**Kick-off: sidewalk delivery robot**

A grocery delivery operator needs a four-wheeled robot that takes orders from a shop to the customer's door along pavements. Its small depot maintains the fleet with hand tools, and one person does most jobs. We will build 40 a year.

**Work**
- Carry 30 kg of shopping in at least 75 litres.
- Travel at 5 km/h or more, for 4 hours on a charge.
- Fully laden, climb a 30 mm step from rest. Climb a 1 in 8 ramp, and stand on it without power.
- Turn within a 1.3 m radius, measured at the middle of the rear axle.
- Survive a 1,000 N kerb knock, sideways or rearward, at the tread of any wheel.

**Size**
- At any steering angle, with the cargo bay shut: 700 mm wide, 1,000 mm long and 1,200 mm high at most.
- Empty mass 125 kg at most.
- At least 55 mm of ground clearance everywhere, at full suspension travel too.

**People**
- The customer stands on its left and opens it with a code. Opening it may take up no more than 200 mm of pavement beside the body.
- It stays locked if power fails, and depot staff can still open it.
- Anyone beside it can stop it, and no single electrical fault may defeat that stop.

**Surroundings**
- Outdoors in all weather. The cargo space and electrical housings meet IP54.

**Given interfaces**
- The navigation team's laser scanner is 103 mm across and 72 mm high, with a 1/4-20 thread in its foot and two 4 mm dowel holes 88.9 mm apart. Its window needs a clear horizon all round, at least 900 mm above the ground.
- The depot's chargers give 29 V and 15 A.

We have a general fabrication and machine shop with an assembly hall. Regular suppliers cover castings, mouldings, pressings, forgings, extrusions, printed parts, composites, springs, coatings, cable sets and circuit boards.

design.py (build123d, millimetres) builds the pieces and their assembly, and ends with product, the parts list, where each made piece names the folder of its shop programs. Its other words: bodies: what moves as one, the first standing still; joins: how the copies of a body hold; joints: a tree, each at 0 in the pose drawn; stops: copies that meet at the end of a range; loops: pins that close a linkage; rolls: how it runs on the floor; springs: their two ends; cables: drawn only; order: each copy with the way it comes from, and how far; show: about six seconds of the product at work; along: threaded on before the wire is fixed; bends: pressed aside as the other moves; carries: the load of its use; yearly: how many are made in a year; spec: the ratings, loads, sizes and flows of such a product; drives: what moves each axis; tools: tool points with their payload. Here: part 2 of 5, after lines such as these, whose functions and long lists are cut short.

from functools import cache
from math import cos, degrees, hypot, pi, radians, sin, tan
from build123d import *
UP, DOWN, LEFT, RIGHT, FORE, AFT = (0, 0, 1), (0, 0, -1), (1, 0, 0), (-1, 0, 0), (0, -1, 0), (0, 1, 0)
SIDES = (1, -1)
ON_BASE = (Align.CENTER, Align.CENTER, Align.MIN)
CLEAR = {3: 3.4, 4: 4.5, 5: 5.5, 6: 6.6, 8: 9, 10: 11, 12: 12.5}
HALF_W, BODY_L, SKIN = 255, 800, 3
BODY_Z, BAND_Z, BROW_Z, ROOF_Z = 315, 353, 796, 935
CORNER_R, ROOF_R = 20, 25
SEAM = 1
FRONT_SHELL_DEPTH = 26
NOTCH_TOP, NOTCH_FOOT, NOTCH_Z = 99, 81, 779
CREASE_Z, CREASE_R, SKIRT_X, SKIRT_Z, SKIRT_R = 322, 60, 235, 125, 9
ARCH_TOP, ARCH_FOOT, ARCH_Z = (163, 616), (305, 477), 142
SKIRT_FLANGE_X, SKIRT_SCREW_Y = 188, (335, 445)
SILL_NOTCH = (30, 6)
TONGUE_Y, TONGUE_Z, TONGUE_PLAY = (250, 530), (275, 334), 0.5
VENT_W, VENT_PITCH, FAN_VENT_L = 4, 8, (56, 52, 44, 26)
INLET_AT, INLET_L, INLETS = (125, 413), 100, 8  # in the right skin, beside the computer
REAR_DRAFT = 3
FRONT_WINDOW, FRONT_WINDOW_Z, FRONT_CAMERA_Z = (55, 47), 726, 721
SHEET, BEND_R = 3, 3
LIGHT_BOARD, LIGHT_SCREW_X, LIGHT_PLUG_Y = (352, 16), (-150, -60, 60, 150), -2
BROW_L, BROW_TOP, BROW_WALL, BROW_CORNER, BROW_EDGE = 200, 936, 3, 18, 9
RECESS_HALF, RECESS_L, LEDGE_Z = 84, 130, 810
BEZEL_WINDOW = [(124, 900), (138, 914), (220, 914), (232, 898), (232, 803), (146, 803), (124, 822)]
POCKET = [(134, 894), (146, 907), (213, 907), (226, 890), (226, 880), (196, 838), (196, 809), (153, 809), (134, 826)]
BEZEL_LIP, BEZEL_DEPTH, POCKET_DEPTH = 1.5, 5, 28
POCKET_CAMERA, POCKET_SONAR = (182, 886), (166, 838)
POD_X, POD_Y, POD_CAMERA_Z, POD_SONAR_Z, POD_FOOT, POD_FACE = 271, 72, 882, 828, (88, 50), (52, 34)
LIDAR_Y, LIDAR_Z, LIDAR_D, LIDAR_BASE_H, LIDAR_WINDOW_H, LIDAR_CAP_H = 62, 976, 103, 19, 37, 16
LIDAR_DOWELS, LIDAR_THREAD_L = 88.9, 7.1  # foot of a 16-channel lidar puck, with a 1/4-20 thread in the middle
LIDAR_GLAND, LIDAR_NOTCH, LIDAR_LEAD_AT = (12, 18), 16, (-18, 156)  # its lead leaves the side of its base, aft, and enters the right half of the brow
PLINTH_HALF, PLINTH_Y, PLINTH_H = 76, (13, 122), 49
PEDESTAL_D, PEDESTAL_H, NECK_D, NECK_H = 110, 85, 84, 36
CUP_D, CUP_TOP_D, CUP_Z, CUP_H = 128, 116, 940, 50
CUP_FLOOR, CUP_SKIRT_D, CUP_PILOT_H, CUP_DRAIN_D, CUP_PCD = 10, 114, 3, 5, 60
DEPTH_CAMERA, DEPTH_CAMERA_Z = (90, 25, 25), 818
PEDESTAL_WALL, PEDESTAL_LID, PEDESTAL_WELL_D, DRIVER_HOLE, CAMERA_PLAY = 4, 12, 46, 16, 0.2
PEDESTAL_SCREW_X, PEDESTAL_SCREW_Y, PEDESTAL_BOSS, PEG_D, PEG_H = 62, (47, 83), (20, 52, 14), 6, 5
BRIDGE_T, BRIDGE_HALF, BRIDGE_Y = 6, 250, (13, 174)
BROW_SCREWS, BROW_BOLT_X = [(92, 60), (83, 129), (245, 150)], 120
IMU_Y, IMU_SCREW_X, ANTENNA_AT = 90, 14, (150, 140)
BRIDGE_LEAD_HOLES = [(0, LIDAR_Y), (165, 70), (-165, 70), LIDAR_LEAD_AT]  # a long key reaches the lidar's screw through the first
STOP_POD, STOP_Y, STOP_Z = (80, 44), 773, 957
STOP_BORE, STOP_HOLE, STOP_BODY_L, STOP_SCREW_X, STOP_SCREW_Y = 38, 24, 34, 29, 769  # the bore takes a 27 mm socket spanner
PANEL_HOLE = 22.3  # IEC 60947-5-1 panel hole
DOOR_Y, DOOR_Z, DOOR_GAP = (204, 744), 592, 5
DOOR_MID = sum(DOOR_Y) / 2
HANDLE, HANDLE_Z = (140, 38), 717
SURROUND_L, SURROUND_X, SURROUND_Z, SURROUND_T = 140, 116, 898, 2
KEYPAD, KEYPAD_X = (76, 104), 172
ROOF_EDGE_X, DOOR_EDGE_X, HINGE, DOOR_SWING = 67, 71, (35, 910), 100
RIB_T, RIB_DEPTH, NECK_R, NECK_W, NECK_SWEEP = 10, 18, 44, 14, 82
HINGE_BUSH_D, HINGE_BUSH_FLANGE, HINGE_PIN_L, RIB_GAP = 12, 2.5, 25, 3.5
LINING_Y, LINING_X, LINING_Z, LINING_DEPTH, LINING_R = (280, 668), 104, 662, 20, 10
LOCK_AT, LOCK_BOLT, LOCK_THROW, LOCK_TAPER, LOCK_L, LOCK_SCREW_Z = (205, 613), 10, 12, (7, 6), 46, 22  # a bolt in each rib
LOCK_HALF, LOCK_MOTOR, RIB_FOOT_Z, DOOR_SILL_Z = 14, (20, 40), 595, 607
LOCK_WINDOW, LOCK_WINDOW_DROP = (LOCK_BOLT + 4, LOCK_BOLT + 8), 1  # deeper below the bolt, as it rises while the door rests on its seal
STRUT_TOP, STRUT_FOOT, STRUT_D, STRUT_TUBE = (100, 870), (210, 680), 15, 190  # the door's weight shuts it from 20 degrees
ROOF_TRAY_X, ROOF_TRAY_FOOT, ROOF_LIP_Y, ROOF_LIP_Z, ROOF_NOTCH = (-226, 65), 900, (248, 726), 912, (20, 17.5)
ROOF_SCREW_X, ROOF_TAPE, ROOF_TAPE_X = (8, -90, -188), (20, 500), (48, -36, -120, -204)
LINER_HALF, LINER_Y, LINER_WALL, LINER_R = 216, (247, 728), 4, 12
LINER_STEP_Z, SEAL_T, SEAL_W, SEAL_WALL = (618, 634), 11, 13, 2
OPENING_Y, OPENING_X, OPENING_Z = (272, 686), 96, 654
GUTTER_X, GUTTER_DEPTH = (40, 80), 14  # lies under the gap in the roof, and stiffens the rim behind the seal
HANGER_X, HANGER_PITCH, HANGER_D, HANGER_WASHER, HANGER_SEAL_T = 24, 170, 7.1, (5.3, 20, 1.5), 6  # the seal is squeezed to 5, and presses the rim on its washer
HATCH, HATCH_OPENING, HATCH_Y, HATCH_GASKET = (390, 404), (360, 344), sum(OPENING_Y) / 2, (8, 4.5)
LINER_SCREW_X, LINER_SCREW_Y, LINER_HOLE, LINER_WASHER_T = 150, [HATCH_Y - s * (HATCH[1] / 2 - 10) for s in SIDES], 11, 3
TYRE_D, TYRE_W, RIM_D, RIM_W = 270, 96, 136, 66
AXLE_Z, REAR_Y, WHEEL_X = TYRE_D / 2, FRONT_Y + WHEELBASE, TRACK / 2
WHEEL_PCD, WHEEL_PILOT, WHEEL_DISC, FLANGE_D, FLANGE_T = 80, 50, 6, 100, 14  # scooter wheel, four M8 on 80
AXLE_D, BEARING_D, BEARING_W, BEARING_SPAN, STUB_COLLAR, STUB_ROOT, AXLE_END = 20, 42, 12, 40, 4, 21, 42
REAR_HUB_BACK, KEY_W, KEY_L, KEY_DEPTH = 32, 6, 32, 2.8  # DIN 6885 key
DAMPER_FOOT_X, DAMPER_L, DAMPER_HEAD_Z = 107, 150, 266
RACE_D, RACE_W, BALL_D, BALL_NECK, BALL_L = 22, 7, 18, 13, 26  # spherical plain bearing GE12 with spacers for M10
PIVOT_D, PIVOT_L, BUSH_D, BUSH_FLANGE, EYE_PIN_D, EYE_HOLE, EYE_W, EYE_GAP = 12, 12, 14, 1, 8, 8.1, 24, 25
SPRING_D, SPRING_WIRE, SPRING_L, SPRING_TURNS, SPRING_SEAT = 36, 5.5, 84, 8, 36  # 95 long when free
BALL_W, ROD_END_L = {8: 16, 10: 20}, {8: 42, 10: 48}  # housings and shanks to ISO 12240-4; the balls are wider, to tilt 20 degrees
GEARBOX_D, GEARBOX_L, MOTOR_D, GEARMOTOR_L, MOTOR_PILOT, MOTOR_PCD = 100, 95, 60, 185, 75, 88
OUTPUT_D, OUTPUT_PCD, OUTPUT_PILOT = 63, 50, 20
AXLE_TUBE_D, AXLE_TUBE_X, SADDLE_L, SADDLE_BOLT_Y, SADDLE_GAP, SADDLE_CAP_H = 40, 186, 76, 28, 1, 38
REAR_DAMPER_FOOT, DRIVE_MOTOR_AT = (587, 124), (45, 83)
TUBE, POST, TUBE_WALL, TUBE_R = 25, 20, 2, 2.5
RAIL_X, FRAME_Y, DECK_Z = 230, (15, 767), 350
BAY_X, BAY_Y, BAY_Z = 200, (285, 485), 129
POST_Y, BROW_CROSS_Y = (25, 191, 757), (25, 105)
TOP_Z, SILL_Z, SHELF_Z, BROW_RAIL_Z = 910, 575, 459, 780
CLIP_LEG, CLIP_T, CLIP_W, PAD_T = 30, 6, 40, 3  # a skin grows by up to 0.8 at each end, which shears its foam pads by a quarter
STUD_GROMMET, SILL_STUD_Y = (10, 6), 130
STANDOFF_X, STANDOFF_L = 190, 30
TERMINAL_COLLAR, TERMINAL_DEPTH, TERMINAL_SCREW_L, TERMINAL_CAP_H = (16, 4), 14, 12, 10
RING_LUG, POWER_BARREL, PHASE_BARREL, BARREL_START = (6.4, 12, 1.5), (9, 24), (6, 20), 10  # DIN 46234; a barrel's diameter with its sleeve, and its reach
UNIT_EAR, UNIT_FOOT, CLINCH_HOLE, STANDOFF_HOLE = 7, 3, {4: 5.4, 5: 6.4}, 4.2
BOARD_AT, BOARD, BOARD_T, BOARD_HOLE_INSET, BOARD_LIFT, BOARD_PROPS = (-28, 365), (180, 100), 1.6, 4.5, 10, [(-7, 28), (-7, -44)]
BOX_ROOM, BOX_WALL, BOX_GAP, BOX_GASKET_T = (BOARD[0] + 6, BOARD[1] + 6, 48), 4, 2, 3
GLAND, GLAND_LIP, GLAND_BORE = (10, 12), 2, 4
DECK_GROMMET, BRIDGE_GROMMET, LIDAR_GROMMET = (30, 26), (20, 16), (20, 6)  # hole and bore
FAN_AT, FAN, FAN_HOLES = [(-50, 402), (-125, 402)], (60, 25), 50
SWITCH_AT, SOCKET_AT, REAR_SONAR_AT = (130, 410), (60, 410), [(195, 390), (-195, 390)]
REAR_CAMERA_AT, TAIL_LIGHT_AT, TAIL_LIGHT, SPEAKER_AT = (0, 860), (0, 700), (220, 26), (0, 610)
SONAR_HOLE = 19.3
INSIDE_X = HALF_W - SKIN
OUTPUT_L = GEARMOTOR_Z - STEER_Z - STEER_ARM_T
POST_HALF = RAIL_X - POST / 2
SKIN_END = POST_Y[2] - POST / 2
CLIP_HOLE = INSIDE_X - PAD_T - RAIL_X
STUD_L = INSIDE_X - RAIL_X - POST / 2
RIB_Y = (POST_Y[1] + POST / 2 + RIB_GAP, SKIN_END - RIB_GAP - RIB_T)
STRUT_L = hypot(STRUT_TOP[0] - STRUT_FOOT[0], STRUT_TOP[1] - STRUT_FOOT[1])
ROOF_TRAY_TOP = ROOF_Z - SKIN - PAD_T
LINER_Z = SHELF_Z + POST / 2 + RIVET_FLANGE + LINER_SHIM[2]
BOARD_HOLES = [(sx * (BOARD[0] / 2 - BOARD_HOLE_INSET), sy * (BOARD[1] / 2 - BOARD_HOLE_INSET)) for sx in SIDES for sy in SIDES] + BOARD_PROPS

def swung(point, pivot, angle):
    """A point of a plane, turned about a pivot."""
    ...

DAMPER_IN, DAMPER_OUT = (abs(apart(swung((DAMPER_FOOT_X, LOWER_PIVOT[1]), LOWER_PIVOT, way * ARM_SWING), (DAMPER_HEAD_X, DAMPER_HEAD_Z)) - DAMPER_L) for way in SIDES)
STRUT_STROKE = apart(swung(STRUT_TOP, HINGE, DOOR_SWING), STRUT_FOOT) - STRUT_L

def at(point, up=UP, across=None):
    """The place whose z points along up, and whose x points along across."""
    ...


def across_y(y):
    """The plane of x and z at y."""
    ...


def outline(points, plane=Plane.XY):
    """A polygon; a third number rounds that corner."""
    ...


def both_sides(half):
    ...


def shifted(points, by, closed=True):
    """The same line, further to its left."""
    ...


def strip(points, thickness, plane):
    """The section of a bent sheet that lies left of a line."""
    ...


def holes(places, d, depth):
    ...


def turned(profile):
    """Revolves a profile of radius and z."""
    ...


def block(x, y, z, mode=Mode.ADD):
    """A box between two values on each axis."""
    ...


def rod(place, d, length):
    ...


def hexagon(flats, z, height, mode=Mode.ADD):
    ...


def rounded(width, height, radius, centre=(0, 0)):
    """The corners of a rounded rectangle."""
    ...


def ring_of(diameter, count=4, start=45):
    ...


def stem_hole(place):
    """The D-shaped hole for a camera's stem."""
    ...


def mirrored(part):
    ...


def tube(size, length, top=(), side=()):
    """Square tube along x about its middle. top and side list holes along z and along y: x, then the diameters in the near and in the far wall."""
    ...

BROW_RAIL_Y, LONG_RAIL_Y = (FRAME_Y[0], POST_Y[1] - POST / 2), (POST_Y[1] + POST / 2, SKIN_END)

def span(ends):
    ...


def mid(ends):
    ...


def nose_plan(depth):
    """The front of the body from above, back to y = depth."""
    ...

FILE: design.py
def make_front_shell():
    low, high = BAND_Z + 1.5 * SEAM, BROW_Z - SEAM
    with BuildPart() as part:
        extrude(strip(nose_plan(FRONT_SHELL_DEPTH), SKIN, Plane.XY.offset(low)), high - low, dir=UP)
        extrude(outline(both_sides([(NOTCH_FOOT, NOTCH_Z), (NOTCH_TOP, high)]), Plane.XZ), SKIN, dir=AFT, mode=Mode.SUBTRACT)
        extrude(outline(rounded(*FRONT_WINDOW, 5, (0, FRONT_WINDOW_Z)), Plane.XZ), SKIN, dir=AFT, mode=Mode.SUBTRACT)
    return part.part


FRONT_CAMERA_Y = 11


def make_front_bezel():
    """The recess for the driving camera; z = 0 is the front panel."""
    (width, height), lens = FRONT_WINDOW, at((0, FRONT_CAMERA_Z - FRONT_WINDOW_Z, -1))
    with BuildPart() as part:
        extrude(outline(rounded(width - 2, height - 2, 4)), FRONT_CAMERA_Y + 3, dir=DOWN)
        extrude(outline(rounded(width + 20, height + 20, 8), Plane.XY.offset(-SKIN)), 3, dir=DOWN)
        loft([outline(rounded(width - 6, height - 6, 3)), outline(rounded(width - 12, height - 12, 2), Plane.XY.offset(-8))], mode=Mode.SUBTRACT)
        rod(lens * Pos(0, 0, -8), 24, 8)
        holes([lens], 17.6, FRONT_CAMERA_Y - 1)
        extrude(stem_hole(lens), FRONT_CAMERA_Y + 3, dir=DOWN, mode=Mode.SUBTRACT)
    return part.part


SKIRT = [(SKIRT_FLANGE_X, SKIRT_Z), (SKIRT_X, SKIRT_Z, SKIRT_R), (HALF_W, CREASE_Z, CREASE_R), (HALF_W, BROW_Z)]
SKIRT_LEAN = (HALF_W - SKIRT_X) / (CREASE_Z - SKIRT_Z)
SKIRT_EDGE = [(ARCH_TOP[0], BODY_Z), (ARCH_FOOT[0], ARCH_Z), (ARCH_FOOT[0], 0), (ARCH_FOOT[1], 0), (ARCH_FOOT[1], ARCH_Z), (ARCH_TOP[1], BODY_Z)]
SKIN_FRONT = [(FRONT_SHELL_DEPTH + SEAM / 2, BROW_Z - SEAM), (FRONT_SHELL_DEPTH + SEAM / 2, BAND_Z + 1.5 * SEAM), (ARCH_TOP[0], BAND_Z + 1.5 * SEAM)]


def skirt_at(z):
    return SKIRT_X + (z - SKIRT_Z) * SKIRT_LEAN


def side_skin(section, edge):
    """A left-hand panel, from its section and its outline seen from the side. A skirt leans in between the wheels, and is screwed on from below."""
    with BuildPart() as part:
        extrude(strip(section, SKIN, Plane.XZ), BODY_L, dir=AFT)
        extrude(outline(edge, Plane.YZ), HALF_W + 1, both=True, mode=Mode.INTERSECT)
        holes([at((BAY_X, y, SKIRT_Z), DOWN) for y in SKIRT_SCREW_Y], 8, SKIN)  # room for the plastic to grow
    return part.part


def make_left_skin():
    sill, jamb, (length, depth) = DOOR_Z - DOOR_GAP, DOOR_Y[0] - DOOR_GAP, SILL_NOTCH
    with BuildPart() as part:
        add(side_skin(SKIRT, [*SKIN_FRONT, *SKIRT_EDGE, (SKIN_END, BODY_Z), (SKIN_END, sill), (jamb, sill, 6), (jamb, BROW_Z - SEAM)]))
        extrude(outline(rounded(length, 2 * depth, 3, (DOOR_MID, sill)), Plane.YZ.offset(INSIDE_X)), SKIN, dir=LEFT, mode=Mode.SUBTRACT)
    return part.part


def make_right_skin():
    """Runs on over the roof to the door. The fans draw their air in at its front, over the computer and along the deck."""
    section = [(HALF_W, BODY_Z), (HALF_W, ROOF_Z, ROOF_R), (-ROOF_EDGE_X, ROOF_Z)]
    edge = [*SKIN_FRONT, (ARCH_TOP[0], BODY_Z), (SKIN_END, BODY_Z), (SKIN_END, ROOF_Z + 1), (BROW_L + SEAM, ROOF_Z + 1), (BROW_L + SEAM, BROW_Z - SEAM)]
    with BuildPart() as part:
        add(mirrored(side_skin(section, edge)))
        with BuildSketch(Plane.YZ.offset(-HALF_W)):
            with Locations(INLET_AT):
                with GridLocations(0, VENT_PITCH, 1, INLETS):
                    SlotOverall(INLET_L, VENT_W)
        extrude(amount=SKIN, mode=Mode.SUBTRACT)
    return part.part


def make_battery_hatch():
    """The right skirt, which comes off by two screws"""
    return mirrored(side_skin([*SKIRT[:2], (skirt_at(BODY_Z - SEAM), BODY_Z - SEAM)], SKIRT_EDGE))


def make_hatch_tongue():
    """Holds the top of the battery hatch between the skin and the side rail"""
    (low, tip), edge = TONGUE_Z, BODY_Z - SEAM
    foot, knee = (skirt_at(z) - SKIN * hypot(1, SKIRT_LEAN) for z in (low, edge))
    outer, inner = INSIDE_X - TONGUE_PLAY, RAIL_X + TUBE / 2 + TONGUE_PLAY
    with BuildPart() as part:
        extrude(outline([(foot, low), (knee, edge), (outer, CREASE_Z), (outer, tip, 3), (inner, tip, 3), (inner, edge), (foot - 8, low)], Plane.XZ), RIB_T, dir=AFT)
    return part.part


REAR_SHELL_Y, FORM_RUN_ON = SKIN_END + SEAM, 40


def rear_form(inset, run_on=0):
    """The rear shell's solid form, open below; run_on carries it past the trim line."""
    lean, foot = tan(radians(REAR_DRAFT)), BODY_Z - FORM_RUN_ON

    def section(y):
        less = inset + (y - REAR_SHELL_Y) * lean
        return outline(both_sides([(HALF_W - less, foot + less, ROOF_R - less), (HALF_W - less, ROOF_Z - less, ROOF_R - less)]), across_y(y))

    with BuildPart() as part:
        loft([section(REAR_SHELL_Y - run_on), section(BODY_L - inset)], ruled=True)
        fillet(part.faces().sort_by(Axis.Y)[-1].edges(), CORNER_R - inset)
    return part.part


REAR_SCREWS = [(s * STANDOFF_X, z) for s in SIDES for z in (SHELF_Z, BROW_RAIL_Z)]
FAN_SCREWS = [(x + sx * FAN_HOLES / 2, z + sz * FAN_HOLES / 2) for x, z in FAN_AT for sx in SIDES for sz in SIDES]
REAR_HOLES = [(REAR_SCREWS, CLEAR[6]), (FAN_SCREWS, CLEAR[5]), ([SWITCH_AT, SOCKET_AT], PANEL_HOLE), (REAR_SONAR_AT, SONAR_HOLE), ([TAIL_LIGHT_AT], CLEAR[12])]
VENTS = [((x, z + k * VENT_PITCH), FAN_VENT_L[abs(k)]) for x, z in FAN_AT for k in range(-3, 4)] + [((SPEAKER_AT[0], SPEAKER_AT[1] + k * VENT_PITCH), 30) for k in range(-1, 2)]
REAR_CAMERA = at((REAR_CAMERA_AT[0], BODY_L, REAR_CAMERA_AT[1]), AFT, RIGHT)
STOP_SCREWS = [Pos(s * STOP_SCREW_X, STOP_SCREW_Y, ROOF_Z - (STOP_SCREW_Y - REAR_SHELL_Y) * tan(radians(REAR_DRAFT))) * Rot(180 - REAR_DRAFT, 0, 0) for s in SIDES]


def make_rear_shell():
    """The service cover."""
    with BuildPart() as part:
        add(rear_form(0))
        add(rear_form(SKIN, 1), mode=Mode.SUBTRACT)
        block((-HALF_W, HALF_W), (REAR_SHELL_Y, BODY_L), (0, BODY_Z), Mode.SUBTRACT)
        with BuildSketch(across_y(BODY_L)):
            for places, d in REAR_HOLES:
                with Locations(*places):
                    Circle(d / 2)
            for middle, length in VENTS:
                with Locations(middle):
                    SlotOverall(length, VENT_W)
        extrude(amount=SKIN + 1, mode=Mode.SUBTRACT)
        extrude(stem_hole(REAR_CAMERA), SKIN, dir=FORE, mode=Mode.SUBTRACT)
        holes([at((0, STOP_Y, ROOF_Z))], STOP_HOLE, 8)
        holes([p * Pos(0, 0, SKIN + 1) for p in STOP_SCREWS], CLEAR[4], SKIN + 2)
    return part.part


def make_stop_pod():
    """Takes its button on the bench, and is screwed on from inside the rear shell."""
    with BuildPart() as part:
        extrude(outline(rounded(*STOP_POD, 14, (0, STOP_Y)), Plane.XY.offset(ROOF_Z - 12)), STOP_Z - ROOF_Z + 12, dir=UP)
        chamfer(part.faces().sort_by(Axis.Z)[-1].edges(), 3)
        add(rear_form(0), mode=Mode.SUBTRACT)
        holes([at((0, STOP_Y, STOP_Z - 3))], STOP_BORE, 40)
        holes([p * Pos(0, 0, 1) for p in STOP_SCREWS], 5, 11)
        holes([at((0, STOP_Y, STOP_Z))], PANEL_HOLE, 3)
    return part.part


def make_skin_clip():
    """Aluminium angle: the leg on x = 0 carries the pad that holds a skin, the other is screwed to the frame"""
    with BuildPart() as part:
        extrude(outline([(0, 0), (CLIP_LEG, 0), (CLIP_LEG, CLIP_T), (CLIP_T, CLIP_T), (CLIP_T, CLIP_LEG), (0, CLIP_LEG)]), CLIP_W / 2, both=True)
        holes([at((CLIP_HOLE, 0, 0), FORE)], 5, CLIP_T)
    return part.part


# ---------------------------------------------------------------- cargo bay and door

LINER_X, LINER_TOP = INSIDE_X - SEAL_T, ROOF_Z - SKIN - SEAL_T
HANGERS = [(HANGER_X, HATCH_Y + k * HANGER_PITCH) for k in (-1, 0, 1)]
ROOF_SCREWS = [at((x, y, TOP_Z), way) for y, way in zip(LONG_RAIL_Y, (FORE, AFT)) for x in ROOF_SCREW_X]


def make_roof_tray():
    """Carries the roof and the liner's rim from one top cross rail to the other. Its lip stiffens the roof's edge and drips into the gutter; its corners are cut away for the hinges"""
    (right, left), (front, rear), (notch_x, notch_l), top, r = ROOF_TRAY_X, LONG_RAIL_Y, ROOF_NOTCH, ROOF_TRAY_TOP, BEND_R + SHEET
    web = [(right + r, front + r), (notch_x, front + r), (notch_x, front + notch_l, 8), (left - r, front + notch_l, 3), (left - r, rear - notch_l, 3), (notch_x, rear - notch_l, 8), (notch_x, rear - r), (right + r, rear - r)]
    with BuildPart() as part:
        extrude(outline(web, Plane.XY.offset(top)), SHEET, dir=DOWN)
        extrude(strip([(rear, ROOF_TRAY_FOOT), (rear, top, r), (front, top, r), (front, ROOF_TRAY_FOOT)], SHEET, Plane.YZ.offset(right + r + SHEET)), notch_x - right - r - SHEET, dir=LEFT)
        extrude(strip([(notch_x, top), (right, top, r), (right, ROOF_TRAY_FOOT)], SHEET, across_y(front + r + SHEET)), rear - front - 2 * (r + SHEET), dir=AFT)
        extrude(strip([(left, ROOF_LIP_Z), (left, top, r), (notch_x, top)], SHEET, across_y(ROOF_LIP_Y[0])), span(ROOF_LIP_Y), dir=AFT)
        holes(ROOF_SCREWS, CLINCH_HOLE[5], SHEET)
        holes([at((*p, top)) for p in HANGERS], HANGER_D, SHEET)
    return part.part


def liner_form(inset):
    (inner, outer), bed, hollow_r = GUTTER_X, LINER_TOP - GUTTER_DEPTH, LINER_R - LINER_WALL
    section = [(-LINER_HALF, LINER_Z, LINER_R), (LINER_HALF, LINER_Z, LINER_R), (LINER_HALF, LINER_STEP_Z[0], LINER_R), (LINER_X, LINER_STEP_Z[1], LINER_R), (LINER_X, LINER_TOP, LINER_R),
               (outer, LINER_TOP, LINER_R), (outer - GUTTER_DEPTH, bed, hollow_r), (inner + GUTTER_DEPTH, bed, hollow_r), (inner, LINER_TOP, LINER_R), (-LINER_HALF, LINER_TOP, LINER_R)]
    with BuildPart() as part:
        extrude(outline(shifted(section, inset), across_y(LINER_Y[0] + inset)), span(LINER_Y) - 2 * inset, dir=AFT)
        fillet(part.faces().filter_by(Axis.Y).edges(), LINER_R - 2 - inset)
    return part.part


LINER_SCREWS = [(s * LINER_SCREW_X, y) for s in SIDES for y in LINER_SCREW_Y]
OPENING_R = 10


def make_cargo_liner():
    with BuildPart() as part:
        add(liner_form(0))
        add(liner_form(LINER_WALL), mode=Mode.SUBTRACT)
        with BuildPart(mode=Mode.SUBTRACT):
            block((OPENING_X, HALF_W + 20), OPENING_Y, (OPENING_Z, ROOF_Z + 20))
            fillet(edges().filter_by(Axis.Z).group_by(Axis.X)[0], OPENING_R)
            block((OPENING_X, LINER_HALF), OPENING_Y, (OPENING_Z, OPENING_Z + 40), Mode.SUBTRACT)
            fillet(edges().filter_by(Axis.X).group_by(Axis.Z)[0], OPENING_R)
        extrude(outline(rounded(*HATCH_OPENING, OPENING_R, (0, HATCH_Y)), Plane.XY.offset(LINER_Z)), LINER_WALL, dir=UP, mode=Mode.SUBTRACT)
        holes([at((*p, LINER_Z), DOWN) for p in LINER_SCREWS] + [at((*p, LINER_TOP)) for p in HANGERS], LINER_HOLE, LINER_WALL)  # room to set the seal's squeeze, and for the plastic to grow
    return part.part


def make_floor_hatch():
    """Bears the load, and comes out through the door to reach the units on the deck"""
    with BuildPart() as part:
        extrude(outline(rounded(*HATCH, 8)), SHEET, dir=UP)
        holes([at((x, y - HATCH_Y, SHEET)) for x, y in LINER_SCREWS], 7, SHEET)
    return part.part


def door_line(inset, edge_x, edge_z, radius=None):
    """From the lower edge of the door up its side and over the roof."""
    return [(HALF_W - inset, edge_z), (HALF_W - inset, ROOF_Z - inset, radius or ROOF_R - inset), (edge_x, ROOF_Z - inset)]


def make_door_skin():
    with BuildPart() as part:
        extrude(strip(door_line(0, DOOR_EDGE_X, DOOR_Z), SKIN, across_y(DOOR_Y[0])), span(DOOR_Y), dir=AFT)
        fillet(part.edges().filter_by(Axis.X).group_by(Axis.Z)[0], 5)
        extrude(outline(rounded(HANDLE[0] - 8, HANDLE[1] - 8, 4, (DOOR_MID, HANDLE_Z)), Plane.YZ.offset(INSIDE_X)), SKIN, dir=LEFT, mode=Mode.SUBTRACT)
        extrude(outline(rounded(KEYPAD[0] - 10, KEYPAD[1] - 10, 4, (KEYPAD_X, DOOR_MID)), Plane.XY.offset(ROOF_Z)), SKIN, dir=DOWN, mode=Mode.SUBTRACT)
    return part.part


def make_keypad_surround():
    with BuildPart() as part:
        extrude(strip(door_line(-SURROUND_T, SURROUND_X, SURROUND_Z), SURROUND_T, across_y(DOOR_MID - SURROUND_L / 2)), SURROUND_L, dir=AFT)
        fillet(part.edges().filter_by(Axis.Z).group_by(Axis.X)[0] + part.edges().filter_by(Axis.X).group_by(Axis.Z)[0], 8)
        extrude(outline(rounded(KEYPAD[0] + 1, KEYPAD[1] + 1, 6, (KEYPAD_X, DOOR_MID)), Plane.XY.offset(ROOF_Z)), SURROUND_T, dir=UP, mode=Mode.SUBTRACT)
    return part.part


def make_door_handle():
    """A flush pull; z = 0 is the door's face."""
    length, height = HANDLE
    with BuildPart() as part:
        extrude(outline(rounded(length, height, 5)), 1.5, dir=UP)
        extrude(outline(rounded(length - 9, height - 9, 4)), 21, dir=DOWN)
        extrude(outline(rounded(length - 14, height - 14, 2), Plane.XY.offset(-3)), 15.5, dir=DOWN, mode=Mode.SUBTRACT)
        extrude(outline(rounded(length - 14, height - 19, 2, (0, -2.5)), Plane.XY.offset(1.5)), 4.5, dir=DOWN, mode=Mode.SUBTRACT)  # leaves a lip for the fingers
    return part.part


def make_hinge_rib():
    """Follows the door, with a gooseneck round the edge of the roof"""
    top, inner_x, (pin_x, pin_z), (lock_x, lock_z) = ROOF_Z - SKIN, INSIDE_X - RIB_DEPTH, STRUT_TOP, LOCK_AT
    under = top - RIB_DEPTH
    with BuildPart() as part:
        with BuildSketch(Plane.XZ):
            with Locations(HINGE):
                Circle(NECK_R + NECK_W)
                Circle(NECK_R, mode=Mode.SUBTRACT)
            add(outline([HINGE, swung((HINGE[0] + 120, HINGE[1]), HINGE, -NECK_SWEEP), (HINGE[0] + 120, top), (HINGE[0], top)]), mode=Mode.INTERSECT)
            with Locations(Pos(*HINGE) * Rot(0, 0, -NECK_SWEEP) * Pos((NECK_R + NECK_W / 2) / 2, 0)):
                SlotCenterToCenter(NECK_R + NECK_W / 2, NECK_W)
            with Locations(HINGE):
                Circle(12)
            add(outline([(HINGE[0] + NECK_R + 4, top), (HINGE[0] + NECK_R + 4, pin_z - 12, 10), (pin_x + 10, pin_z - 12, 10), (pin_x + 34, under, 8), (inner_x, under, 16),
                         (inner_x, lock_z + 36, 12), (lock_x - 14, lock_z + 12, 8), (lock_x - 14, RIB_FOOT_Z, 8), (INSIDE_X, RIB_FOOT_Z), (INSIDE_X, top, ROOF_R - SKIN)]))
            with Locations(HINGE, STRUT_TOP):
                Circle(3, mode=Mode.SUBTRACT)
            add(outline(rounded(*LOCK_WINDOW, 2, (lock_x + 1.7, lock_z - LOCK_WINDOW_DROP))), mode=Mode.SUBTRACT)  # the seal presses its inner edge on the bolt
        extrude(amount=RIB_T, dir=AFT)
    return part.part


DOOR_SILL_Y = (RIB_Y[0] + RIB_T, RIB_Y[1])


def make_door_sill():
    """Welded between the feet of the ribs, it leads a pull on the door's lower edge to both bolts"""
    return tube(POST, span(DOOR_SILL_Y))


def make_strut_bracket():
    x, z = STRUT_FOOT
    with BuildPart() as part:
        extrude(outline([(POST_HALF, SILL_Z - 9), (POST_HALF, z + 11, 9), (x - 11, z + 11, 9), (POST_HALF - 30, SILL_Z - 9, 5)], Plane.XZ), RIB_T, dir=AFT)
        holes([at((x, 0, z), FORE)], 6, RIB_T)
    return part.part


def make_hinge_bush():
    r = HINGE_BUSH_D / 2 + 0.04
    with BuildPart() as part:
        turned([(EYE_HOLE / 2, -POST), (r - 0.5, -POST), (r, 1 - POST), (r, 0), (9, 0), (9, HINGE_BUSH_FLANGE), (EYE_HOLE / 2, HINGE_BUSH_FLANGE)])
    return part.part


KEYPAD_LEAD = (150, ROOF_Z - SKIN - 1.5)


def make_lining_rib():
    outer, inner = door_line(SKIN, LINING_X, LINING_Z), door_line(SKIN + LINING_DEPTH, LINING_X, LINING_Z, LINING_R)
    with BuildPart() as part:
        extrude(outline(outer + inner[::-1], Plane.XZ), RIB_T, dir=AFT)
        extrude(outline(rounded(5, 8, 1, (KEYPAD_LEAD[0], ROOF_Z - SKIN)), Plane.XZ), RIB_T, dir=AFT, mode=Mode.SUBTRACT)  # the keypad's lead
    return part.part


def make_lining_rail():
    """Closes skin and lining to a box, which keeps the door flat on its seal"""
    with BuildPart() as part:
        Box(LINING_DEPTH, span(LINING_Y) - 2 * RIB_T, RIB_T, align=(Align.MAX, Align.CENTER, Align.MIN))
    return part.part


def make_door_lining():
    with BuildPart() as part:
        extrude(strip(door_line(SKIN + LINING_DEPTH, LINING_X, LINING_Z, LINING_R), SKIN, across_y(LINING_Y[0])), span(LINING_Y), dir=AFT)
    return part.part


# ---------------------------------------------------------------- brow


def brow_form(inset):
    """The left half of the brow as a solid; with an inset, the room inside it."""
    past, side, top = inset and 10, HALF_W - inset, BROW_TOP - inset
    slant = inset * tan(radians(22.5))
    plan = [(-past, BROW_L + past), (-past, RECESS_L + inset), (RECESS_HALF + inset, RECESS_L + inset, 24 + inset), (RECESS_HALF + inset, 8 + slant), (RECESS_HALF + 14 + slant, inset),
            (HALF_W - BROW_CORNER - slant, inset), (side, BROW_CORNER + slant), (side, BROW_L + past)]
    with BuildPart() as part:
        extrude(outline([(-past, BROW_Z - past), (side, BROW_Z - past), (side, top, ROOF_R - inset), (-past, top)], Plane.XZ), BROW_L + past, dir=AFT)
        extrude(outline(plan, Plane.XY.offset(BROW_Z - past)), BROW_TOP, dir=UP, mode=Mode.INTERSECT)
        edge = BROW_EDGE + slant + inset
        extrude(outline([(0, BROW_TOP), (0, BROW_TOP - edge), (edge, BROW_TOP)], Plane.YZ), HALF_W, dir=LEFT, mode=Mode.SUBTRACT)
        for z in (POD_CAMERA_Z, POD_SONAR_Z):
            loft([outline(rounded(length - 2 * inset, height - 2 * inset, 12 - inset, (POD_Y, z)), Plane.YZ.offset(x)) for (length, height), x in ((POD_FOOT, side - 1), (POD_FACE, POD_X - inset))], ruled=True)
    return part.part


@cache
def make_left_brow():
    """Half of the brow"""
    with BuildPart() as part:
        add(brow_form(0))
        add(brow_form(BROW_WALL), mode=Mode.SUBTRACT)
        for p in BROW_SCREWS:
            rod(at((*p, BROW_Z)), 17 if p[0] < HALF_W - 20 else 15, 16)
        holes([at((*p, BROW_Z), DOWN) for p in BROW_SCREWS], 5, 10)
        chin = [(0, NOTCH_Z + SEAM), (NOTCH_FOOT - SEAM, NOTCH_Z + SEAM), (NOTCH_TOP - SEAM, BROW_Z), (NOTCH_TOP - SEAM, BROW_Z + 2), (RECESS_HALF + 2, LEDGE_Z), (0, LEDGE_Z)]
        extrude(outline(chin, across_y(0.5)), BRIDGE_Y[0] - 1.5, dir=AFT)
        extrude(outline(rounded(110, 6, 2, (0, BROW_Z - 2)), Plane.XZ), 4, dir=AFT, mode=Mode.SUBTRACT)
        extrude(outline(BEZEL_WINDOW, Plane.XZ), BROW_WALL + 1, dir=AFT, mode=Mode.SUBTRACT)
        extrude(stem_hole(at((POD_X, POD_Y, POD_CAMERA_Z), LEFT)), BROW_WALL, dir=RIGHT, mode=Mode.SUBTRACT)
        holes([at((POD_X, POD_Y, POD_SONAR_Z), LEFT)], SONAR_HOLE, BROW_WALL)
    return part.part


def make_right_brow():
    with BuildPart() as part:
        add(mirrored(make_left_brow()))
        holes([at((*LIDAR_LEAD_AT, BROW_TOP))], LIDAR_GROMMET[0], BROW_WALL)
    return part.part


@cache
def make_left_bezel():
    """The corner pocket for a camera and an ultrasonic sensor."""
    with BuildPart() as part:
        extrude(outline(shifted(BEZEL_WINDOW, 3.5), Plane.XZ), BEZEL_LIP, dir=FORE)
        extrude(outline(shifted(BEZEL_WINDOW, -0.4), Plane.XZ), BEZEL_DEPTH + 2.5, dir=AFT)
        extrude(outline(shifted(POCKET, 2.5), Plane.XZ), POCKET_DEPTH + BROW_WALL, dir=AFT)
        loft([outline(BEZEL_WINDOW, across_y(-BEZEL_LIP)), outline(shifted(BEZEL_WINDOW, -4.5), across_y(BEZEL_DEPTH))], ruled=True, mode=Mode.SUBTRACT)
        extrude(outline(POCKET, Plane.XZ), POCKET_DEPTH, dir=AFT, mode=Mode.SUBTRACT)
        extrude(stem_hole(at((POCKET_CAMERA[0], POCKET_DEPTH, POCKET_CAMERA[1]), FORE)), BROW_WALL, dir=AFT, mode=Mode.SUBTRACT)
        holes([at((POCKET_SONAR[0], POCKET_DEPTH, POCKET_SONAR[1]), FORE)], SONAR_HOLE, BROW_WALL)
    return part.part


def make_right_bezel():
    return mirrored(make_left_bezel())


BROW_BOLTS = [(s * BROW_BOLT_X, y) for s in SIDES for y in BROW_CROSS_Y]
BRIDGE_SCREWS = [(s * x, y) for s in SIDES for x, y in BROW_SCREWS]
DEPTH_CAMERA_Y = PLINTH_Y[0] + DEPTH_CAMERA[1] / 2 - 4
PEDESTAL_SCREWS = [(s * PEDESTAL_SCREW_X, y) for s in SIDES for y in PEDESTAL_SCREW_Y]
PEDESTAL_PEGS = [(s * PEDESTAL_SCREW_X, mid(PEDESTAL_SCREW_Y)) for s in SIDES]
CUP_SCREWS, CUP_PEG = ring_of(CUP_PCD, 3, 90), (0, -CUP_PCD / 2)
IMU_SCREWS = [(s * IMU_SCREW_X, IMU_Y) for s in SIDES]


def make_sensor_bridge():
    with BuildPart() as part:
        with BuildSketch():
            add(outline(both_sides([(BRIDGE_HALF, BRIDGE_Y[0], 10), (BRIDGE_HALF, BRIDGE_Y[1], 4)])))
            for places, d in ((BROW_BOLTS, 5), (BRIDGE_SCREWS + PEDESTAL_SCREWS, CLEAR[4]), (PEDESTAL_PEGS, PEG_D), (BRIDGE_LEAD_HOLES, BRIDGE_GROMMET[0]), (IMU_SCREWS, 3)):
                with Locations(*places):
                    Circle(d / 2, mode=Mode.SUBTRACT)
        extrude(amount=BRIDGE_T)
    return part.part


def make_pedestal():
    """Plinth and column in one hollow piece, standing on the bridge. The depth camera lies against the back of its pocket; pegs set the heading of the foot and of the cup."""
    wall, r, neck, seat = PEDESTAL_WALL, PEDESTAL_D / 2, NECK_D / 2 - 0.1, DEPTH_CAMERA_Z - BROW_Z
    shoulder, back = PLINTH_H + PEDESTAL_H, DEPTH_CAMERA_Y + DEPTH_CAMERA[1] / 2
    top, column = shoulder + NECK_H, across_y(LIDAR_Y)
    axis = Axis((0, LIDAR_Y, 0), UP)
    with BuildPart() as part:
        extrude(outline(both_sides([(PLINTH_HALF, PLINTH_Y[0], 6), (PLINTH_HALF, PLINTH_Y[1], 20)])), PLINTH_H, dir=UP)
        block((-DEPTH_CAMERA[0] / 2 - CAMERA_PLAY, DEPTH_CAMERA[0] / 2 + CAMERA_PLAY), (0, back), (seat, PLINTH_H), Mode.SUBTRACT)
        revolve(outline([(0, PLINTH_H), (r, PLINTH_H), (r, shoulder - 10), (r - 7, shoulder), (neck, shoulder), (neck, top - 1), (neck - 1, top), (0, top)], column), axis)
        revolve(outline([(0, PLINTH_H - wall), (PEDESTAL_WELL_D / 2, PLINTH_H - wall), (PEDESTAL_WELL_D / 2, PLINTH_H + wall), (r - wall, PLINTH_H + wall), (r - wall, shoulder - 12),
                         (neck - wall, shoulder - 2), (neck - wall, top - PEDESTAL_LID), (DRIVER_HOLE / 2, top - PEDESTAL_LID), (DRIVER_HOLE / 2, top), (0, top)], column), axis, mode=Mode.SUBTRACT)
        extrude(outline(both_sides([(PLINTH_HALF - wall, back + wall, 2), (PLINTH_HALF - wall, PLINTH_Y[1] - wall, 20 - wall)])), PLINTH_H - wall, dir=UP, mode=Mode.SUBTRACT)
        block((-8, 8), (back, back + wall), (seat + wall, PLINTH_H - wall), Mode.SUBTRACT)  # the camera's lead
        with Locations(*PEDESTAL_PEGS):
            Box(*PEDESTAL_BOSS, align=ON_BASE)
        for place in [*[at((*p, 0), DOWN) for p in PEDESTAL_PEGS], at((CUP_PEG[0], LIDAR_Y + CUP_PEG[1], top))]:
            rod(place, PEG_D - 0.15, PEG_H)
        holes([at((*p, 0), DOWN) for p in PEDESTAL_SCREWS] + [at((x, LIDAR_Y + y, top)) for x, y in CUP_SCREWS], 5, 10)
        holes([at((0, DEPTH_CAMERA_Y, 0), DOWN)], CLEAR[6], seat)
        holes([at((0, DEPTH_CAMERA_Y, 0), DOWN)], 11, 9)
    return part.part


def make_lidar_cup():
    """The lidar's seat and heat sink, with a notch aft for its lead."""
    r, seat, well = CUP_D / 2, LIDAR_Z - CUP_Z, LIDAR_D / 2 + 1
    under = seat - CUP_FLOOR
    with BuildPart() as part:
        turned([(CUP_SKIRT_D / 2, 0), (r - 5, 0), (r, 5), (r, 12), (CUP_TOP_D / 2, CUP_H), (well, CUP_H), (well, seat), (CLEAR[6] / 2, seat), (CLEAR[6] / 2, under), (NECK_D / 2, under),
                (NECK_D / 2, under - CUP_PILOT_H), (CUP_SKIRT_D / 2, under - CUP_PILOT_H)])
        block((-LIDAR_NOTCH / 2, LIDAR_NOTCH / 2), (0, r), (seat, CUP_H), Mode.SUBTRACT)
        holes([at((s * LIDAR_DOWELS / 2, 0, seat)) for s in SIDES], 4, seat)
        holes([at((0, CUP_DRAIN_D / 2 + 2 - well, seat))], CUP_DRAIN_D, seat)
        holes([at((*CUP_PEG, seat))], PEG_D, CUP_FLOOR)
        holes([at((*p, seat)) for p in CUP_SCREWS], CLEAR[4], CUP_FLOOR)
        holes([at((*p, seat)) for p in CUP_SCREWS], 8, CUP_FLOOR / 2)
    return part.part


# ---------------------------------------------------------------- boards


def make_control_board():
    with BuildPart() as part:
        with BuildSketch():
            Rectangle(*BOARD)
            with Locations(*BOARD_HOLES):
                Circle(1.6, mode=Mode.SUBTRACT)
        extrude(amount=BOARD_T)
    return part.part

def make_light_board():
    with BuildPart() as part:
        with BuildSketch():
            Rectangle(*LIGHT_BOARD)
            with Locations(*[(x, 0) for x in LIGHT_SCREW_X]):
                Circle(1.6, mode=Mode.SUBTRACT)
        extrude(amount=BOARD_T)
    return part.part


# ---------------------------------------------------------------- standard parts

CAP_HEAD = {3: (5.5, 2.5), 4: (7, 3), 5: (8.5, 4), 6: (10, 5), 8: (13, 6)}  # head and key
BUTTON_HEAD = {4: (7.6, 2.2, 2.5), 5: (9.5, 2.75, 3), 6: (10.5, 3.3, 4), 8: (14, 4.4, 5), 10: (17.5, 5.5, 6)}  # head, height and key
NUT_FLATS, LOCK_NUT_H, THIN_NUT_H = {6: 10, 8: 13, 10: 16, 12: 18}, {6: (5.2, 7), 8: (6.8, 9.2), 12: (10.8, 14.4)}, {8: 4, 10: 5, 12: 6}


def make_cap_screw(size, length):
    head, key = CAP_HEAD[round(size)]
    with BuildPart() as part:
        turned([(0, -length), (size / 2 - 0.4, -length), (size / 2, 0.4 - length), (size / 2, 0), (head / 2, 0), (head / 2, 0.9 * size), (0.45 * head, size), (0, size)])
        hexagon(key, 0.45 * size, size, Mode.SUBTRACT)
    return part.part


def make_button_screw(size, length):
    head, height, key = BUTTON_HEAD[size]
    with BuildPart() as part:
        turned([(0, -length), (size / 2 - 0.5, -length), (size / 2, 0.5 - length), (size / 2, 0), (head / 2, 0), (head / 2, 0.15 * height), (0.45 * head, 0.4 * height), (0.35 * size, height), (0, height)])
        hexagon(key, 0.4 * height, height, Mode.SUBTRACT)
    return part.part


def make_shoulder_screw(d, length):
    """ISO 7379"""
    size, thread, head, height, key = {8: (6, 11, 13, 5.5, 4), 12: (10, 16, 18, 9, 6)}[d]
    r, tip = d / 2 - 0.02, -length - thread
    with BuildPart() as part:
        turned([(0, tip), (size / 2 - 0.6, tip), (size / 2, tip + 0.6), (size / 2, -length), (r, -length), (r, 0), (head / 2, 0), (head / 2, height - 0.6), (head / 2 - 0.6, height), (0, height)])
        hexagon(key, 0.4 * height, height, Mode.SUBTRACT)
    return part.part


def make_fan_screw():
    with BuildPart() as part:
        turned([(0, -13), (0.5, -13), (2.4, -9.2), (2.4, 0), (4.55, 0), (4.55, 2.3), (3, 4), (0, 4)])
    return part.part


def make_set_screw():
    """ISO 4028 M5 x 10, standing on its dog point."""
    with BuildPart() as part:
        turned([(0, 0), (1.75, 0), (1.75, 2.5), (2.5, 2.5), (2.5, 10), (0, 10)])
        hexagon(2.5, 7, 3, Mode.SUBTRACT)
    return part.part


def make_lock_nut(size):
    steel, height = LOCK_NUT_H[size]
    with BuildPart() as part:
        hexagon(NUT_FLATS[size], 0, steel)
        Cylinder(0.45 * NUT_FLATS[size], height, align=ON_BASE)
        holes([at((0, 0, height))], size, height)
    return part.part


def make_hex_nut(size, flats, height):
    with BuildPart() as part:
        hexagon(flats, 0, height)
        holes([at((0, 0, height))], size, height)
    return part.part


def make_ring(bore, outside, height):
    """A washer, spacer or bearing ring, standing on z = 0."""
    with BuildPart() as part:
        Cylinder(outside / 2, height, align=ON_BASE)
        holes([at((0, 0, height))], bore, height)
    return part.part


def make_flanged(bore, body, length, flange, flange_h):
    """A bush, rivet nut or clinch nut, with its flange on z = 0."""
    with BuildPart() as part:
        turned([(bore / 2, -length), (body / 2, -length), (body / 2, 0), (flange / 2, 0), (flange / 2, flange_h), (bore / 2, flange_h)])
    return part.part


def make_insert():
    with BuildPart() as part:
        turned([(2, -8), (2.5, -8), (2.5, 0), (2, 0)])
    return part.part


def make_dowel(d, length):
    with BuildPart() as part:
        Cylinder(d / 2, length, align=ON_BASE)
        chamfer(part.edges().filter_by(GeomType.CIRCLE), d / 10)
    return part.part


def make_key(width, length):
    """DIN 6885 A, along z, standing on x = 0."""
    with BuildPart() as part:
        with BuildSketch(Plane.YZ):
            SlotOverall(length, width, rotation=90)
        extrude(amount=width)
    return part.part


def make_grommet(hole, bore, panel):
    r = hole / 2
    with BuildPart() as part:
        turned([(bore / 2, 2), (bore / 2, -panel - 3), (r - 0.5, -panel - 3), (r + 0.8, -panel), (r, -panel), (r, 0), (r + 2.5, 0), (r + 2.5, 2)])
    return part.part


def make_split_grommet():
    """A slit block that closes round its lead, and slides down into a slot."""
    (width, height), lip = GLAND, GLAND_LIP
    with BuildPart() as part:
        block((-width / 2, width / 2), (-height / 2, height / 2), (-BOX_WALL, 0))
        for z in ((0, lip), (-BOX_WALL - lip, -BOX_WALL)):
            block((-width / 2 - lip, width / 2 + lip), (-height / 2 - lip, height / 2), z)
        holes([at((0, 0, lip))], GLAND_BORE, BOX_WALL + 2 * lip)
    return part.part


def make_bond_pad():
    with BuildPart() as part:
        block((-PAD_T, 0), (0, CLIP_LEG), (-CLIP_W / 2, CLIP_W / 2))
    return part.part


def make_roof_tape():
    with BuildPart() as part:
        Box(*ROOF_TAPE, PAD_T, align=ON_BASE)
    return part.part


def make_ring_lug(barrel):
    """Lies on z = 0 about its screw, with its crimped and sleeved barrel along x."""
    (bore, outside, thickness), (d, reach) = RING_LUG, barrel
    with BuildPart() as part:
        Cylinder(outside / 2, thickness, align=ON_BASE)
        block((0, BARREL_START + 1), (-d / 3, d / 3), (0, thickness))
        rod(at((BARREL_START, 0, d / 3), LEFT), d, reach - BARREL_START)
        holes([at((0, 0, thickness))], bore, thickness)
    return part.part


def make_terminal_screw():
    """Its head, its captive spring washer and its insulating cap are drawn as one"""
    with BuildPart() as part:
        turned([(0, -TERMINAL_SCREW_L), (2.5, -TERMINAL_SCREW_L), (3, 0.5 - TERMINAL_SCREW_L), (3, 0), (TERMINAL_COLLAR[0] / 2, 0), (TERMINAL_COLLAR[0] / 2, 3), (0, 3)])
        hexagon(13, 0, TERMINAL_CAP_H)
    return part.part


def make_ball_stud():
    """Its foot sticks to a skin, and its head snaps through a grommet in the tube's face, which is z = 0."""
    r = STUD_GROMMET[1] / 2
    with BuildPart() as part:
        turned([(0, -10), (r - 1, -10), (r + 0.6, -7), (r + 0.6, -5.6), (r, -5), (r, 2), (r + 2, 2), (r + 2, STUD_L - 1.5), (10, STUD_L - 1.5), (10, STUD_L), (0, STUD_L)])
    return part.part


def make_gasket(opening, radius, width, height):
    """A frame of sponge tape under its lid, at its free height; the lid's screws squeeze it by a third."""
    with BuildPart() as part:
        with BuildSketch():
            RectangleRounded(opening[0] + 2 * width, opening[1] + 2 * width, radius + width)
            RectangleRounded(*opening, radius, mode=Mode.SUBTRACT)
        extrude(amount=-height)
    return part.part


def make_rod_end(size):
    """The housing about its ball, with the shank along -x."""
    head, width, ball = {8: (24, 9, 15.9), 10: (28, 10.5, 19.1)}[size]
    with BuildPart() as part:
        Cylinder(head / 2, width)
        chamfer(part.edges().filter_by(GeomType.CIRCLE), 0.2)
        rod(at((0, 0, 0), RIGHT), size, ROD_END_L[size])
        Sphere(ball / 2 + 0.03, mode=Mode.SUBTRACT)
    return part.part


def make_rod_end_ball(size):
    ball, neck = {8: (15.9, 10.4), 10: (19.1, 12.4)}[size]
    with BuildPart() as part:
        Sphere(ball / 2)
        Cylinder(neck / 2, BALL_W[size])
        Cylinder(size / 2 + 0.05, 2 * BALL_W[size], mode=Mode.SUBTRACT)
    return part.part


def make_ball_joint_race():
    with BuildPart() as part:
        Cylinder(RACE_D / 2 + 0.015, RACE_W)
        Sphere(BALL_D / 2 + 0.03, mode=Mode.SUBTRACT)
    return part.part


def make_ball_joint_ball():
    """With its two spacers, which are drawn as one with it"""
    with BuildPart() as part:
        Sphere(BALL_D / 2)
        Cylinder(BALL_NECK / 2, BALL_L)
        Cylinder(5.05, BALL_L, mode=Mode.SUBTRACT)
    return part.part


# ---------------------------------------------------------------- bought units


def make_tyre():
    bead, wall, r = RIM_W / 2, TYRE_W / 2, TYRE_D / 2
    with BuildPart() as part:
        with BuildSketch(Plane.XZ):
            with BuildLine():
                Polyline((RIM_D / 2 + 7, -bead), (RIM_D / 2, -bead), (RIM_D / 2, bead), (RIM_D / 2 + 7, bead))
                for s in SIDES:
                    ThreePointArc((RIM_D / 2 + 7, s * bead), (99, s * wall), (r - 10, s * (wall - 17)))
                ThreePointArc((r - 10, wall - 17), (r, 0), (r - 10, 17 - wall))
            make_face()
        revolve(axis=Axis.Z)
    return part.part


def make_rim():
    """Its two halves are drawn as one"""
    r, bead = RIM_D / 2, RIM_W / 2
    half = [(WHEEL_PILOT / 2, WHEEL_DISC / 2), (r - 12, WHEEL_DISC / 2, 6), (r - 3, bead - 12, 6), (r - 3, bead + 3, 4), (r + 6, bead + 3, 1.4), (r + 6, bead), (r, bead)]
    with BuildPart() as part:
        turned(half + [(x, -z, *f) for x, z, *f in reversed(half)])
        holes([at((*p, WHEEL_DISC / 2)) for p in ring_of(WHEEL_PCD)], CLEAR[8], WHEEL_DISC)
    return part.part


def make_hub_cap():
    r = BEARING_D / 2 + 0.05
    with BuildPart() as part:
        turned([(r - 1, -5), (r, -5), (r, 0), (r + 2, 0), (r + 2, 1), (r, 1), (r - 2, 19, 5), (0, 19), (0, 18), (r - 3, 18, 4), (r - 1, 0)])
    return part.part


DAMPER_GLAND, DAMPER_PISTON = 60, 76  # above the lower eye at ride height


def eye(width, radius):
    with Locations(Rot(90, 0, 0)):
        Cylinder(radius, width)


def make_damper_body():
    """From its upper eye down; the piston's room ends the travel."""
    seat, foot, piston = SPRING_SEAT + SPRING_L - DAMPER_L, DAMPER_GLAND - DAMPER_L, DAMPER_PISTON - DAMPER_L
    with BuildPart() as part:
        turned([(0, 0), (7, 0), (7, -11), (11, -14), (11, seat + 4), (19, seat + 4), (19, seat), (12, seat), (12, seat - 6), (11, seat - 6), (11, foot), (4.05, foot), (4.05, piston - DAMPER_OUT),
                (8.05, piston - DAMPER_OUT), (8.05, piston + 10 + DAMPER_IN), (0, piston + 10 + DAMPER_IN)])
        eye(EYE_W, 9)
        holes([at((0, EYE_W / 2, 0), AFT)], EYE_PIN_D + 0.05, EYE_W)
    return part.part


def make_damper_rod():
    """From its lower eye up."""
    with BuildPart() as part:
        turned([(0, 0), (6, 0), (6, SPRING_SEAT - 8), (19, SPRING_SEAT - 3), (19, SPRING_SEAT), (12, SPRING_SEAT), (12, SPRING_SEAT + 6), (4, SPRING_SEAT + 6), (4, DAMPER_PISTON), (8, DAMPER_PISTON),
                (8, DAMPER_PISTON + 10), (0, DAMPER_PISTON + 10)])
        eye(EYE_W, 9)
        holes([at((0, EYE_W / 2, 0), AFT)], EYE_PIN_D + 0.05, EYE_W)
    return part.part


def make_coil_spring():
    """Its closed and ground ends are drawn open"""
    rise = SPRING_L - SPRING_WIRE
    with BuildPart() as part:
        with BuildLine() as path:
            coil = Helix(rise / SPRING_TURNS, rise, (SPRING_D - SPRING_WIRE) / 2, center=(0, 0, SPRING_WIRE / 2))
        with BuildSketch(Plane(origin=coil @ 0, z_dir=coil % 0)):
            Circle(SPRING_WIRE / 2)
        sweep(path=path.line, is_frenet=True)
    return part.part


SHAFT_ROOT_X, SHAFT_COLLAR_X, SHAFT_D, GEAR_CASE_X = 105, (168, 176), 25, (-42, 42)
MOTOR_END_X, BRAKE_END_X = 100, 124


def make_transaxle():
    """Gear case with a train for each wheel, and axle tubes, about the middle of the axle"""
    with BuildPart() as part:
        for (start, end), more in ((GEAR_CASE_X, 0), ((mid(GEAR_CASE_X) - 5, mid(GEAR_CASE_X) + 5), 5)):
            with BuildSketch(Plane.YZ.offset(start)):
                Circle(66 + more)
                with Locations(DRIVE_MOTOR_AT):
                    Circle(53 + more)
                Polygon((-58 - more, 31 + more / 2), (58 + more, -31 - more / 2), (DRIVE_MOTOR_AT[0] + 46 + more, DRIVE_MOTOR_AT[1] - 26), (DRIVE_MOTOR_AT[0] - 46 - more, DRIVE_MOTOR_AT[1] + 26), align=None)
            extrude(amount=end - start)
        rod(at((-AXLE_TUBE_X, 0, 0), LEFT), AXLE_TUBE_D, 2 * AXLE_TUBE_X)
        rod(at((GEAR_CASE_X[0] - 18, 0, 0), LEFT), 62, span(GEAR_CASE_X) + 36)
        rod(at((mid(GEAR_CASE_X) - 20, DRIVE_MOTOR_AT[0], DRIVE_MOTOR_AT[1] + 50)), 10, 12)  # breather
        for s in SIDES:
            holes([at((s * AXLE_TUBE_X, 0, 0), (s, 0, 0))], SHAFT_D + 0.1, AXLE_TUBE_X - SHAFT_ROOT_X + 1)
            holes([at((s * (SHAFT_COLLAR_X[1] + 0.1), 0, 0), (s, 0, 0))], 33, span(SHAFT_COLLAR_X) + 0.2)
    return part.part


def make_drive_motor():
    """Along z from the gear case"""
    length = MOTOR_END_X - GEAR_CASE_X[1]
    with BuildPart() as part:
        turned([(0, 0), (50, 0), (50, 14), (48, 14), (48, length - 16), (50, length - 16), (50, length - 3), (47, length), (0, length)])
        block((-62, -44), (-14, 14), (length - 50, length - 18))
    return part.part


def make_parking_brake():
    """With its hand release"""
    length = BRAKE_END_X - MOTOR_END_X
    with BuildPart() as part:
        turned([(0, 0), (40, 0), (40, length - 3), (37, length), (0, length)])
        block((-62, -36), (-3, 3), (length - 12, length - 6))
        rod(at((-60, 0, length - 9), RIGHT), 12, 14)
    return part.part


def make_half_shaft():
    """Along z, with z = 0 in the middle of the wheel"""
    r, (low, high), seat = SHAFT_D / 2, (x - WHEEL_X for x in SHAFT_COLLAR_X), AXLE_D / 2 - 0.015
    with BuildPart() as part:
        turned([(0, SHAFT_ROOT_X - WHEEL_X), (r, SHAFT_ROOT_X - WHEEL_X), (r, low), (16, low), (16, high), (r, high), (r, -REAR_HUB_BACK), (seat, -REAR_HUB_BACK), (seat, BEARING_SPAN / 2 - 1.5),
                (seat - 1, BEARING_SPAN / 2 - 0.5), (6, BEARING_SPAN / 2 - 0.5), (6, AXLE_END), (0, AXLE_END)])
        add(Pos(AXLE_D / 2 - 3.5, 0, AXLE_KEY_Z) * make_key(KEY_W, KEY_L), mode=Mode.SUBTRACT)
    return part.part


AXLE_KEY_Z = -6


def make_steering_gearmotor():
    """Planetary head, motor and encoder, standing on its face"""
    r, motor, bore, pilot = GEARBOX_D / 2, MOTOR_D / 2, OUTPUT_D / 2 + 0.05, MOTOR_PILOT / 2 - 0.03
    with BuildPart() as part:
        turned([(bore, -6), (pilot, -6), (pilot, 0), (r, 0), (r, 62), (r - 5, 66), (r - 5, GEARBOX_L), (motor, GEARBOX_L), (motor, GEARMOTOR_L - 2), (motor - 2, GEARMOTOR_L), (0, GEARMOTOR_L),
                (0, 30.1), (bore + 3.5, 30.1), (bore + 3.5, 19.9), (bore, 19.9)])
        holes([at((*p, 0), DOWN) for p in ring_of(MOTOR_PCD)], 6, 14)
    return part.part


def make_steering_shaft():
    """The gearmotor's output flange, which runs in taper roller bearings"""
    r, pilot = OUTPUT_D / 2, OUTPUT_PILOT / 2 - 0.02
    with BuildPart() as part:
        turned([(0, -OUTPUT_L - 4), (pilot - 0.5, -OUTPUT_L - 4), (pilot, -OUTPUT_L - 3.5), (pilot, -OUTPUT_L), (r, -OUTPUT_L), (r, 20), (r + 3, 20), (r + 3, 30), (0, 30)])
        holes([at((*p, -OUTPUT_L), DOWN) for p in ring_of(OUTPUT_PCD)], 6, 16)
        holes([at((0, OUTPUT_PCD / 2, -OUTPUT_L), DOWN)], 6.02, 8)
    return part.part


STRUT_PISTON = STRUT_L - STRUT_TUBE + 10 + STRUT_STROKE  # above the lower eye with the door shut


def make_strut_tube():
    """From its upper eye down"""
    piston = STRUT_PISTON - STRUT_L
    with BuildPart() as part:
        turned([(0, 0), (4, 0), (4, -14), (STRUT_D / 2, -17), (STRUT_D / 2, -STRUT_TUBE), (3.05, -STRUT_TUBE), (3.05, piston - STRUT_STROKE), (6.05, piston - STRUT_STROKE), (6.05, piston + 8), (0, piston + 8)])
        eye(STRUT_D, 8)
        holes([at((0, 8, 0), AFT)], EYE_PIN_D + 0.05, 16)
    return part.part
